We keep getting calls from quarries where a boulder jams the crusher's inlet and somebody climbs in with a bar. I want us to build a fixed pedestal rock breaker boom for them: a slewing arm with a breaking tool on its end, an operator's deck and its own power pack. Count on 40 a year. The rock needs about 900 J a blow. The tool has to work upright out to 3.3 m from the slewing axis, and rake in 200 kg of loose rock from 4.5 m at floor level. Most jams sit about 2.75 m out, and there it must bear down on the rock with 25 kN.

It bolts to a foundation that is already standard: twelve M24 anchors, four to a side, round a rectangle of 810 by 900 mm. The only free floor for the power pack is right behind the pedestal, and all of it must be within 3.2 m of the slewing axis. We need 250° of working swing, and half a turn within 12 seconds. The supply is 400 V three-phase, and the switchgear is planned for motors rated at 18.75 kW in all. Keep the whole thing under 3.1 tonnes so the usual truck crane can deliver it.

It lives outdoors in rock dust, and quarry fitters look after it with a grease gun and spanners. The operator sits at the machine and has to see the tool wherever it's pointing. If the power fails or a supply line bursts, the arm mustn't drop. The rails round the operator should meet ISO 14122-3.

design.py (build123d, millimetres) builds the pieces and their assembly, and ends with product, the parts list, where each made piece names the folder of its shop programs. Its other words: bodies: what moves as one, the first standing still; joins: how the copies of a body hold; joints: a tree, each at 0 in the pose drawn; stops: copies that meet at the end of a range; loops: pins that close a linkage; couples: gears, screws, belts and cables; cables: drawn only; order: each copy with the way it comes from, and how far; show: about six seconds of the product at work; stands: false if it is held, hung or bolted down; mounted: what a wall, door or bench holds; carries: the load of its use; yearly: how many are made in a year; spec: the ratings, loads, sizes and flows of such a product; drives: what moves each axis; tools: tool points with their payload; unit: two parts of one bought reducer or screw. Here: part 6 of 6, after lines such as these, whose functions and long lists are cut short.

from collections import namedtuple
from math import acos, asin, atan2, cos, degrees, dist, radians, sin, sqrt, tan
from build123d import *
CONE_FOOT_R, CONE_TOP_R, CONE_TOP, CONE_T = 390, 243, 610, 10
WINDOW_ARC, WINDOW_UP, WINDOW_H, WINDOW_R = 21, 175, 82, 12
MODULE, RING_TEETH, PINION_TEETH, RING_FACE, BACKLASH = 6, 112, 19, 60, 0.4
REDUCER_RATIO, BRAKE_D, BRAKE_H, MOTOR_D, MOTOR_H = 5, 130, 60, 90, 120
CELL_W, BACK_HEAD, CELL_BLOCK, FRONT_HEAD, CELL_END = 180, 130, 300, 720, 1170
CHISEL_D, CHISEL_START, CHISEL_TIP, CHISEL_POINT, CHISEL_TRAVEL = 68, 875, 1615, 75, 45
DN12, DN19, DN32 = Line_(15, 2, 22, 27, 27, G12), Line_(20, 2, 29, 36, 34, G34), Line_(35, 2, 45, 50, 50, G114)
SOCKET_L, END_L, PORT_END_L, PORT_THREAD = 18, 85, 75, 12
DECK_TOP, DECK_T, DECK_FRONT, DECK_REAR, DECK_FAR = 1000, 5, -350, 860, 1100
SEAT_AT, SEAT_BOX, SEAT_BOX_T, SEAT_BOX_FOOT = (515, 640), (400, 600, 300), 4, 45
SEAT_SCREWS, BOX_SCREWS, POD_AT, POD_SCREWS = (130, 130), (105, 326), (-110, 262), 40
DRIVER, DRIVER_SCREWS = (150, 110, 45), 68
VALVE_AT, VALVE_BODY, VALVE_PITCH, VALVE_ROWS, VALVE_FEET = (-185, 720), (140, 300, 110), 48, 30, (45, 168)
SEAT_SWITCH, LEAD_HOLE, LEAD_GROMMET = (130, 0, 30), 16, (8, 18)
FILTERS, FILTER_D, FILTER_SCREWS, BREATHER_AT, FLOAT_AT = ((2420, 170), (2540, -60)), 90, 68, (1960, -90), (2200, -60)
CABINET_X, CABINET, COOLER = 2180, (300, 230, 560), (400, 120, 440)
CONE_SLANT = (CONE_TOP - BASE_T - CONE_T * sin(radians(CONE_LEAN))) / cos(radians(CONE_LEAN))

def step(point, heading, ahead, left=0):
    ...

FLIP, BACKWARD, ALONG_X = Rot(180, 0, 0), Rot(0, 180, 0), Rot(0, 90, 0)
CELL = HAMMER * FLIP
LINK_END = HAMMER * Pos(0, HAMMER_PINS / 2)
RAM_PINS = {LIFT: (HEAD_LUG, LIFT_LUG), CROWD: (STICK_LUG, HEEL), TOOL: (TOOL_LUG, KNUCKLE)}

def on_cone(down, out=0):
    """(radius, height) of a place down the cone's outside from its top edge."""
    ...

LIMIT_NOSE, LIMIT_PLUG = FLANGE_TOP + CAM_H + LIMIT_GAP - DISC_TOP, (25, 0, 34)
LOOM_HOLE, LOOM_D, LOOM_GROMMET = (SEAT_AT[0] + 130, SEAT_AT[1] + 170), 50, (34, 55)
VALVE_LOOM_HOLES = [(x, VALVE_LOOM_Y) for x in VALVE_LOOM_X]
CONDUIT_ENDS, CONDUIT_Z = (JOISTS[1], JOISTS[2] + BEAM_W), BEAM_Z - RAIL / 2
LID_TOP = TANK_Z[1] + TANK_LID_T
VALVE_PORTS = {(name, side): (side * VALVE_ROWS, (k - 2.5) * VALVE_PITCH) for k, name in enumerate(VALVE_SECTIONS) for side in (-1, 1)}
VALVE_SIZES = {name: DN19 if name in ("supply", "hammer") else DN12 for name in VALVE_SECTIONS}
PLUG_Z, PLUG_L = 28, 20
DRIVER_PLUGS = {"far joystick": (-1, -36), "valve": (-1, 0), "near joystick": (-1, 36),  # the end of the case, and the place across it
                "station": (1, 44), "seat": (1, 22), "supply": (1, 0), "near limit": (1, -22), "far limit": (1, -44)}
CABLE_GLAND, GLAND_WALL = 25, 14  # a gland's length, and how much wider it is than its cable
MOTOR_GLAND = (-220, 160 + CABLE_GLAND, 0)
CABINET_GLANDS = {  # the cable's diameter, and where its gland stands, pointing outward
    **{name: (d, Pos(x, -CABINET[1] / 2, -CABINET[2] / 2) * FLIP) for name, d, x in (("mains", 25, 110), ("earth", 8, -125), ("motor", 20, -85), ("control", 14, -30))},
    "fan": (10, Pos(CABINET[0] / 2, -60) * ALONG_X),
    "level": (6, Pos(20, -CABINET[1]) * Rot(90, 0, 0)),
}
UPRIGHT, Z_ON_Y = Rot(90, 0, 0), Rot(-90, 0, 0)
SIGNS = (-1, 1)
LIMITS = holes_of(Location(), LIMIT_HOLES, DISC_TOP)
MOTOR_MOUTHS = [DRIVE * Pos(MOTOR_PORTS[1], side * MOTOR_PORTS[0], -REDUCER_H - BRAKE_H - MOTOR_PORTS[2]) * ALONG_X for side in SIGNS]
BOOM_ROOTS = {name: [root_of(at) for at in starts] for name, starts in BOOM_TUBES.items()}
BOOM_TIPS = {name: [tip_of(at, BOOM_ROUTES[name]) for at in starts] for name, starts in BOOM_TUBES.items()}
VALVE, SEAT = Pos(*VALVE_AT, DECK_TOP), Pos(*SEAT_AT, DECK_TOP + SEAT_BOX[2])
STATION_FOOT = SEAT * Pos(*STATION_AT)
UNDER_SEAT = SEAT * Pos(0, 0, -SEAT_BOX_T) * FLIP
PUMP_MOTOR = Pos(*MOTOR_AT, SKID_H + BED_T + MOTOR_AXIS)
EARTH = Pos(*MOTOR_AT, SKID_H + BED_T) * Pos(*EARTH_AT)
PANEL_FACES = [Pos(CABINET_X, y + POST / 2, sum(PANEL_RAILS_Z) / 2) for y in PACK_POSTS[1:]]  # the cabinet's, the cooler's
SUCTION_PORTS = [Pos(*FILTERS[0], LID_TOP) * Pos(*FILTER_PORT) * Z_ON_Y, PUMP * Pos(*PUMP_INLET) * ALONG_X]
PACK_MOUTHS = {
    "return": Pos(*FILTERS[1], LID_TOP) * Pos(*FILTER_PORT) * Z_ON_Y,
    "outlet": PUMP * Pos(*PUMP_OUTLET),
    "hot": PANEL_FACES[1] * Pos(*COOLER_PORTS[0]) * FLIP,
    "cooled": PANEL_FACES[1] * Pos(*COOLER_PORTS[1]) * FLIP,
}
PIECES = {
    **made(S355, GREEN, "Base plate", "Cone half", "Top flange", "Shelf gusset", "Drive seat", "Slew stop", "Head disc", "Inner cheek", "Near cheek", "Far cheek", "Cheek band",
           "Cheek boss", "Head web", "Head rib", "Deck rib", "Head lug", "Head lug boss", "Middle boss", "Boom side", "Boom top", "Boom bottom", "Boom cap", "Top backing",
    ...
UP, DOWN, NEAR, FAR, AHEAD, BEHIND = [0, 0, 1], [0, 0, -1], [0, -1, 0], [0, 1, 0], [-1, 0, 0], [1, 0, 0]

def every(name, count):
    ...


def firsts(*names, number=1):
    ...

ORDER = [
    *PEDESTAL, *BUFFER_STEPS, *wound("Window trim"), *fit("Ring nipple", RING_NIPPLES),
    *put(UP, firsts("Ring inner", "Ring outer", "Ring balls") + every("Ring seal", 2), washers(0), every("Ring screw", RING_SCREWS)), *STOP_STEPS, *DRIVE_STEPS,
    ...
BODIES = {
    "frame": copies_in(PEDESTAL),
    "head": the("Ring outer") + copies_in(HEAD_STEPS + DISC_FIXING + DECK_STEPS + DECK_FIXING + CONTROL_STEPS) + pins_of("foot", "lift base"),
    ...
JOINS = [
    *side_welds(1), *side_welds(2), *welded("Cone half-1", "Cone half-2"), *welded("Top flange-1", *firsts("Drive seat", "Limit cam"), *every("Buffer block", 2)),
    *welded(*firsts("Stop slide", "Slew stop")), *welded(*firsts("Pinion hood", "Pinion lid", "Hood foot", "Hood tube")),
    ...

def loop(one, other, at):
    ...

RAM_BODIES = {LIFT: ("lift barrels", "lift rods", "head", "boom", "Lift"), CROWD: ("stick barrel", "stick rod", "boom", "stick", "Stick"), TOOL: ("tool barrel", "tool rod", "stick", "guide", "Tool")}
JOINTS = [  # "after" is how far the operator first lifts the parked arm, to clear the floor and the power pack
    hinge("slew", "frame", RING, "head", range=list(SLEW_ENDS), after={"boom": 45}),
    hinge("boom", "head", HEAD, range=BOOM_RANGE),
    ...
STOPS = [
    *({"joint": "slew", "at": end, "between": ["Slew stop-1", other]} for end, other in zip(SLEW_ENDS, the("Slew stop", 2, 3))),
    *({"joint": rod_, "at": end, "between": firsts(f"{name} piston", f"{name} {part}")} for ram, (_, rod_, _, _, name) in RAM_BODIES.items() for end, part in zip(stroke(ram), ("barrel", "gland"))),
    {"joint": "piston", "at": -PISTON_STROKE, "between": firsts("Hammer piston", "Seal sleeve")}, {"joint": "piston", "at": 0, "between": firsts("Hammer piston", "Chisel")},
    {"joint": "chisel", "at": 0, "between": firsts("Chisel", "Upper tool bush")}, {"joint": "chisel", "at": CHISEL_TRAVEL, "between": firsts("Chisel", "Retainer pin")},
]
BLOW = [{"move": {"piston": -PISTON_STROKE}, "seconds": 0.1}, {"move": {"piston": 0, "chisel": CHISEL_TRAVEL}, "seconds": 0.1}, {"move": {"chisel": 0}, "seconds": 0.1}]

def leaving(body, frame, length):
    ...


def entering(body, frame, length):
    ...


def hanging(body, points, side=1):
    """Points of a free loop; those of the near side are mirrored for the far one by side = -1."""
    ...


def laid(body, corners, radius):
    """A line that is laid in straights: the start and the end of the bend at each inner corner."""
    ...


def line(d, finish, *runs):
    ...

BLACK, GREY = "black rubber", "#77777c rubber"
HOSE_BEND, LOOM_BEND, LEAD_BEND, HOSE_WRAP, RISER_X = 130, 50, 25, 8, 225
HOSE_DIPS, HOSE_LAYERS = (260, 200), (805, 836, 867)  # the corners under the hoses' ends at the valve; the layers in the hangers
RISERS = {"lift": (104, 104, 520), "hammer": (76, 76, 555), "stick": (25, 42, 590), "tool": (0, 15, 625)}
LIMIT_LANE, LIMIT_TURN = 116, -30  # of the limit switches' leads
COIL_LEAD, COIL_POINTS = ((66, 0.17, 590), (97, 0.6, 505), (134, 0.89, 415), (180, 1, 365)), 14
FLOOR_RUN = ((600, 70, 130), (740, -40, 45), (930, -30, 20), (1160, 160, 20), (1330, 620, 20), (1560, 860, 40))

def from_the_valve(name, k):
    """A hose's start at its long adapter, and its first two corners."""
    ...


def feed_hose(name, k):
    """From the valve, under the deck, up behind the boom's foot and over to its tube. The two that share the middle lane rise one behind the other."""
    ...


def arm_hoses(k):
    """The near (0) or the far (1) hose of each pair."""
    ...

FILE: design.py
def down_the_pedestal(corners, lanes, window):
    """On under the deck, past the disc's screws, down through the disc, and out of the cone's rear window. Between them lie 1.7 loose turns,
    which open and close as the head slews: wound right up, the tighter DN19 coil has a radius of 145."""
    z, (under, y), (way, rise, radius), (first, _, top) = HOSE_LAYERS[0], lanes, window, COIL_LEAD[-1]
    wall, middle = on_cone(CONE_SLANT - WINDOW_UP, -CONE_T / 2)
    last = 720 + way - degrees(acos(radius / wall))
    lead = [(*step((0, y * (1 - share)), at, share * radius), high + share * rise) for at, share, high in COIL_LEAD]
    coil = [(*step((0, 0), first + (last - first) * k / COIL_POINTS, radius), top + rise + (middle - top) * k / COIL_POINTS) for k in range(1, COIL_POINTS + 1)]
    return [*laid("head", [*corners, (corners[-1][0], under, z), (0, y, z), (0, y, middle)], HOSE_BEND), *hanging("frame", lead + coil),
            ["frame", [*step((0, 0), way, wall), middle + rise], [*step((0, 0), last + 90, 1), 0]]]


def valve_hose(name, k, turn, lanes, window, rest, end):
    start, corners = from_the_valve(name, k)
    corners.append((*turn, HOSE_LAYERS[0]))
    return line(VALVE_SIZES[name].hose, BLACK, start, down_the_pedestal(corners, lanes, window), hanging("frame", rest), entering("frame", end, PORT_END_L))


def on_the_floor(shift):
    return [(x + shift, y - shift, z) for x, y, z in FLOOR_RUN]


def pack_hose(size, start, points, end):
    return line(size.hose, BLACK, leaving("frame", start, PORT_END_L), hanging("frame", points), entering("frame", end, PORT_END_L))


def oil_way(start, end, bore):
    """The passage between two unions."""
    return {"of": "oil", "bar": 210, "in": leaving(None, start, END_L - 5)[1], "out": leaving(None, end, END_L - 5)[1], "bore": bore}


def plug(name):
    end, y = DRIVER_PLUGS[name]
    return leaving("head", UNDER_SEAT * Pos(end * DRIVER[0] / 2, y, PLUG_Z) * Rot(0, end * 90, 0), PLUG_L)


def to_the_loom(name, off):
    """From a plug at the driver's rear, down through the deck's grommet."""
    start = plug(name)
    x, y = LOOM_HOLE[0] + off[0], LOOM_HOLE[1] + off[1]
    return [start, *hanging("head", [(x + 55, (start[1][1] + y) / 2 - 25, 1190)]), ["head", [x, y, DECK_TOP + 20], DOWN]]


def limit_lead(name, k, off, corners):
    """On along an inner cheek, and through the web's grommet."""
    start, end = to_the_loom(name, off), entering("head", LIMITS[k] * Pos(*LIMIT_PLUG) * ALONG_X, 0)
    (x, y, z), (_, hole, high), (turn_x, _, layer) = start[-1][1], end[1], corners[-1]
    lane = -SIGNS[k] * LIMIT_LANE
    on = [(turn_x, lane, layer), (RISER_X, lane, layer), (LIMIT_TURN, lane, high), (LIMIT_TURN, hole, high)]
    return line(5, BLACK, start, laid("head", [(x, y, z), (x, y, corners[0][2]), *corners, *on, end[1]], LEAD_BEND), end)


def valve_loom():
    """Down inside the seat box, through the conduit under the footwell, and up inside the console."""
    end = entering("head", VALVE * Pos(-VALVE_BODY[0] / 2 - 30, VALVE_PORTS["tool", 1][1], 78) * Z_ON_Y, 18)
    down, up = VALVE_LOOM_HOLES
    corners = [(*down, DECK_TOP), (*down, CONDUIT_Z), (*up, CONDUIT_Z), (*up, end[1][2]), end[1]]
    return line(14, BLACK, plug("valve"), hanging("head", [(365, 700, 1235), (415, 830, 1160)]), ["head", [*down, DECK_TOP + 20], DOWN], laid("head", corners, LOOM_BEND), end)


def from_cabinet(name, finish, *runs):
    d, gland = CABINET_GLANDS[name]
    return line(d, finish, leaving("frame", PANEL_FACES[0] * gland, CABLE_GLAND), *runs)


HOSES = [
    *(feed_hose(name, k) for name in RISERS for k in (0, 1)), *arm_hoses(0), *arm_hoses(1),
    valve_hose("supply", 0, (430, 580), (92, 38), (13, -19, 212), on_the_floor(30) + [(1760, 820, 260), (1890, 770, 600), (2050, 720, 740)], PACK_MOUTHS["outlet"]),
    valve_hose("supply", 1, (462, 618), (20, 6), (20, -19, 178), on_the_floor(0) + [(1790, 930, 190), (1970, 1000, 470)], PACK_MOUTHS["hot"]),
    valve_hose("slew", 0, (492, 645), (-23, -23), (12, 20, 192), [(560, 230, 220), (750, 150, 280), (700, -10, 352)], MOTOR_MOUTHS[0]),
    valve_hose("slew", 1, (518, 678), (-92, -47), (18, 20, 160), [(540, 270, 225), (740, 210, 290), (690, 45, 355)], MOTOR_MOUTHS[1]),
    pack_hose(DN19, PACK_MOUTHS["cooled"], [(2390, 960, 580), (2500, 740, 600), (2540, 520, 790), (2540, 330, 924)], PACK_MOUTHS["return"]),
    pack_hose(DN32, SUCTION_PORTS[0], [(2425, 440, 840), (2440, 490, 620), (2480, 570, 410), (2425, 675, 305)], SUCTION_PORTS[1]),
]

LEADS = [
    from_cabinet("mains", BLACK, hanging("frame", [(2330, 490, 560), (2520, 470, 260), (2700, 460, 120), (2850, 450, 13)])),
    from_cabinet("motor", BLACK, hanging("frame", [(2030, 500, 560), (1945, 470, 380)]), entering("frame", PUMP_MOTOR * Pos(*MOTOR_GLAND) * Z_ON_Y, 0)),
    from_cabinet("earth", "#7fae2e rubber", hanging("frame", [(2000, 460, 580), (1925, 500, 330), (1960, 470, 150)]), entering("frame", EARTH * Pos(0, 0, 3.8) * Z_ON_Y, 23.5)),
    from_cabinet("fan", BLACK, hanging("frame", [(2410, 620, 1020), (2260, 730, 1020)]), entering("frame", PANEL_FACES[1] * Pos(0, -COOLER[1] - 130) * UPRIGHT, 0)),
    from_cabinet("level", BLACK, hanging("frame", [(2200, 40, 1010)]), entering("frame", Pos(*FLOAT_AT, LID_TOP), 45)),
    line(14, BLACK, to_the_loom("supply", (0, -6)),
         down_the_pedestal([(LOOM_HOLE[0], LOOM_HOLE[1] - 6, DECK_TOP), (LOOM_HOLE[0], LOOM_HOLE[1] - 6, HOSE_LAYERS[0]), (610, 470, HOSE_LAYERS[0])], (-118, -66), (23.5, 18, 140)),
         hanging("frame", on_the_floor(-25) + [(1760, 800, 200), (1930, 660, 420), (2110, 500, 570)]), entering("frame", PANEL_FACES[0] * CABINET_GLANDS["control"][1], CABLE_GLAND)),
    limit_lead("near limit", 0, (-6, 8), [(410, 430, 940), (410, 360, HOSE_LAYERS[1])]),
    limit_lead("far limit", 1, (6, 8), [(690, 760, HOSE_LAYERS[0]), (640, 440, HOSE_LAYERS[0])]),
    valve_loom(),
    line(9, BLACK, plug("station"), hanging("head", [(680, 530, 1235), (620, 410, 1205)]), entering("head", STATION_FOOT * FLIP, 0)),
    line(5, BLACK, plug("seat"), hanging("head", [(660, 612, 1245), (662, 640, 1238)]), entering("head", SEAT * Pos(*SEAT_SWITCH[:2]) * FLIP, 15),
         entering("head", SEAT * Pos(*SEAT_SWITCH) * FLIP, 0)),
    *(line(6, BLACK, plug(name), hanging("head", [(375, SEAT_AT[1] + side * 100, 1240), (395, SEAT_AT[1] + side * 220, 1225)]),
           entering("head", SEAT * Pos(POD_AT[0], side * POD_AT[1]) * FLIP, 0)) for name, side in (("near joystick", -1), ("far joystick", 1))),
]

product = {
    "name": "Pedestal rock breaker boom",
    "yearly": 40,
    "pieces": PIECES,
    "bodies": BODIES,
    "joins": JOINS,
    "joints": JOINTS,
    "stops": STOPS,
    "loops": [loop("link", "hammer", LINK_END), *(loop(rod_, moved, RAM_PINS[ram][1]) for ram, (_, rod_, _, moved, _) in RAM_BODIES.items())],
    "couples": [
        {"follows": "pinion", "drive": "slew", "ratio": -RING_TEETH / PINION_TEETH, "between": firsts("Pinion", "Ring outer")},
        {"follows": "slew rotor", "drive": "pinion", "ratio": REDUCER_RATIO, "between": firsts("Reducer sun", "Reducer output"), "unit": True},
    ],
    # Torques are those of 15 MPa across the motor or piston. The slew's is 160 cm3 through 29.5 : 1, less a sixth for friction.
    # A cylinder's changes with its lever. Boom, lifting: 83 kN m right down, 100 level, where the stretched arm asks 37, and 60 right up, where it asks 17.
    # Lowering, on the rod side, it gives 62 to 75 at working heights, and bears down on the upright chisel with 30 kN at 2.75 m.
    # Stick and tilt are rated at their least, pulling at the end of the stroke; the peak is the push on the longest lever.
    "drives": [
        {"joint": "slew", "by": firsts("Slew motor", "Slew motor shaft"), "rated": 8000, "peak": 9300, "speed": 18, "brake": True},
        {"joint": "boom", "by": firsts("Lift barrel", "Lift rod"), "rated": 67000, "peak": 100000, "speed": 9, "brake": True},
        {"joint": "stick", "by": firsts("Stick barrel", "Stick rod"), "rated": 26000, "peak": 57000, "speed": 11, "brake": True},
        {"joint": "tilt", "by": firsts("Tool barrel", "Tool rod"), "rated": 9000, "peak": 35000, "speed": 20, "brake": True},
    ],
    "tools": [{"on": "Chisel-1", "at": list((CELL * Pos(CHISEL_TIP, 0)).position), "payload_kg": 200}],
    # 400 V three-phase, 40 A: site supply, 4 x 10 mm2 -> isolator and 50 A fuses in the starter cabinet.
    #   Pump motor, 35 A: contactor and overload relay, 4 x 6 mm2. Cooler fan, 0.8 A: 2 A fuses and its thermostat, 4 x 1.5 mm2.
    #   Earth: the fourth core of each, and 16 mm2 from the cabinet's bar to its own screw on the pack's frame. No mains goes to the pedestal.
    # 24 V DC, 15 A: the cabinet's supply and a 10 A fuse -> safety relay -> control cable (12 x 1.5 mm2: two cores each way, two stop channels, start) -> valve driver.
    #   Stop chain, two channels: the stop buttons at the seat (10 x 0.75 mm2, through the driver's plugs) and on the cabinet, level switch (2 x 0.75 mm2), overload relay.
    #   Any of them, or loss of mains, drops the safety relay, and with it the contactor and the driver's supply, so that the spools centre.
    #   The relay holds itself in, and picks up only when a start button is pressed and let go: nothing restarts by itself.
    #   Ten solenoids, 1.5 A each and five at once: the driver's ten outputs, by the valve's loom (12 x 1 mm2) under the deck. Two joysticks: 5 V from the driver, 6 x 0.5 mm2.
    #   Seat switch (2 x 0.5 mm2) and key switch: driver inputs. The outputs are dead unless the key is on and the seat taken, and wake only with both joysticks centred.
    #   Two limit switches (4 x 0.34 mm2), each with two outputs that are on only while it is over the cam: a lost switch or a cut lead reads as a limit, and so does a restart
    #   anywhere past one. One output goes to the driver's controller, the other to a relay in the lead of that way's slew solenoid. Either shuts that way until the head
    #   has turned back, and the crossover reliefs brake it within 5 degrees.
    # Oil, 62 L/min, relieved at 16 MPa: tank -> strainer -> pump -> valve -> cooler -> return filter.
    #   Each section feeds its cylinders, the slew motor or the hammer by a pair of hoses. The slew's compensated spool passes 14 L/min at full stroke: 18 degrees a second.
    #   With no oil or a burst hose, the stick and tool cylinders are locked both ways, the lift cylinders against falling, and springs apply the slew brake.
    #   Each counterbalance valve is opened by a pilot from the cylinder's other line, at about 5 MPa. There are no encoders: the operator steers by eye.
    "cables": HOSES + LEADS,
    "order": ORDER,
    "show": [
        {"move": {"slew": -25, "boom": 32, "stick": 50, "tilt": 55}, "seconds": 1.6},
        {"move": {"slew": 30, "boom": 20, "stick": 37, "tilt": 30}, "seconds": 1.4},
        *BLOW, *BLOW, *BLOW, *BLOW,
        {"move": {"boom": 10, "stick": 15, "tilt": 25}, "seconds": 0.9},
        {"move": {"slew": 0, "boom": 0, "stick": 0, "tilt": 0}, "seconds": 1.2},
    ],
    "stands": False,
    "mounted": ["Base plate-1", *every("Skid rail", 2)],
    "carries": [{"on": ["Seat-1"], "newtons": 1000}],
    "spec": {
        "grams": 2750000,
        "volts": 400,
        "watts": 18750,
        "flows": [oil_way(BOOM_ROOTS["hammer"][0], BOOM_TIPS["hammer"][0], 16), oil_way(BOOM_ROOTS["stick"][0], BOOM_TIPS["stick"][0], 10)],
        "loads": [{"on": "Front head-1", "newtons": 25000, "way": list(-CELL.x_axis.direction), "at": list((CELL * Pos(CELL_END, 0)).position)},  # bearing down on a rock
                  *({"in": tube, "bar": 210} for tube in firsts("Stick tube", "Hammer tube", "Lift manifold"))],
    },
}
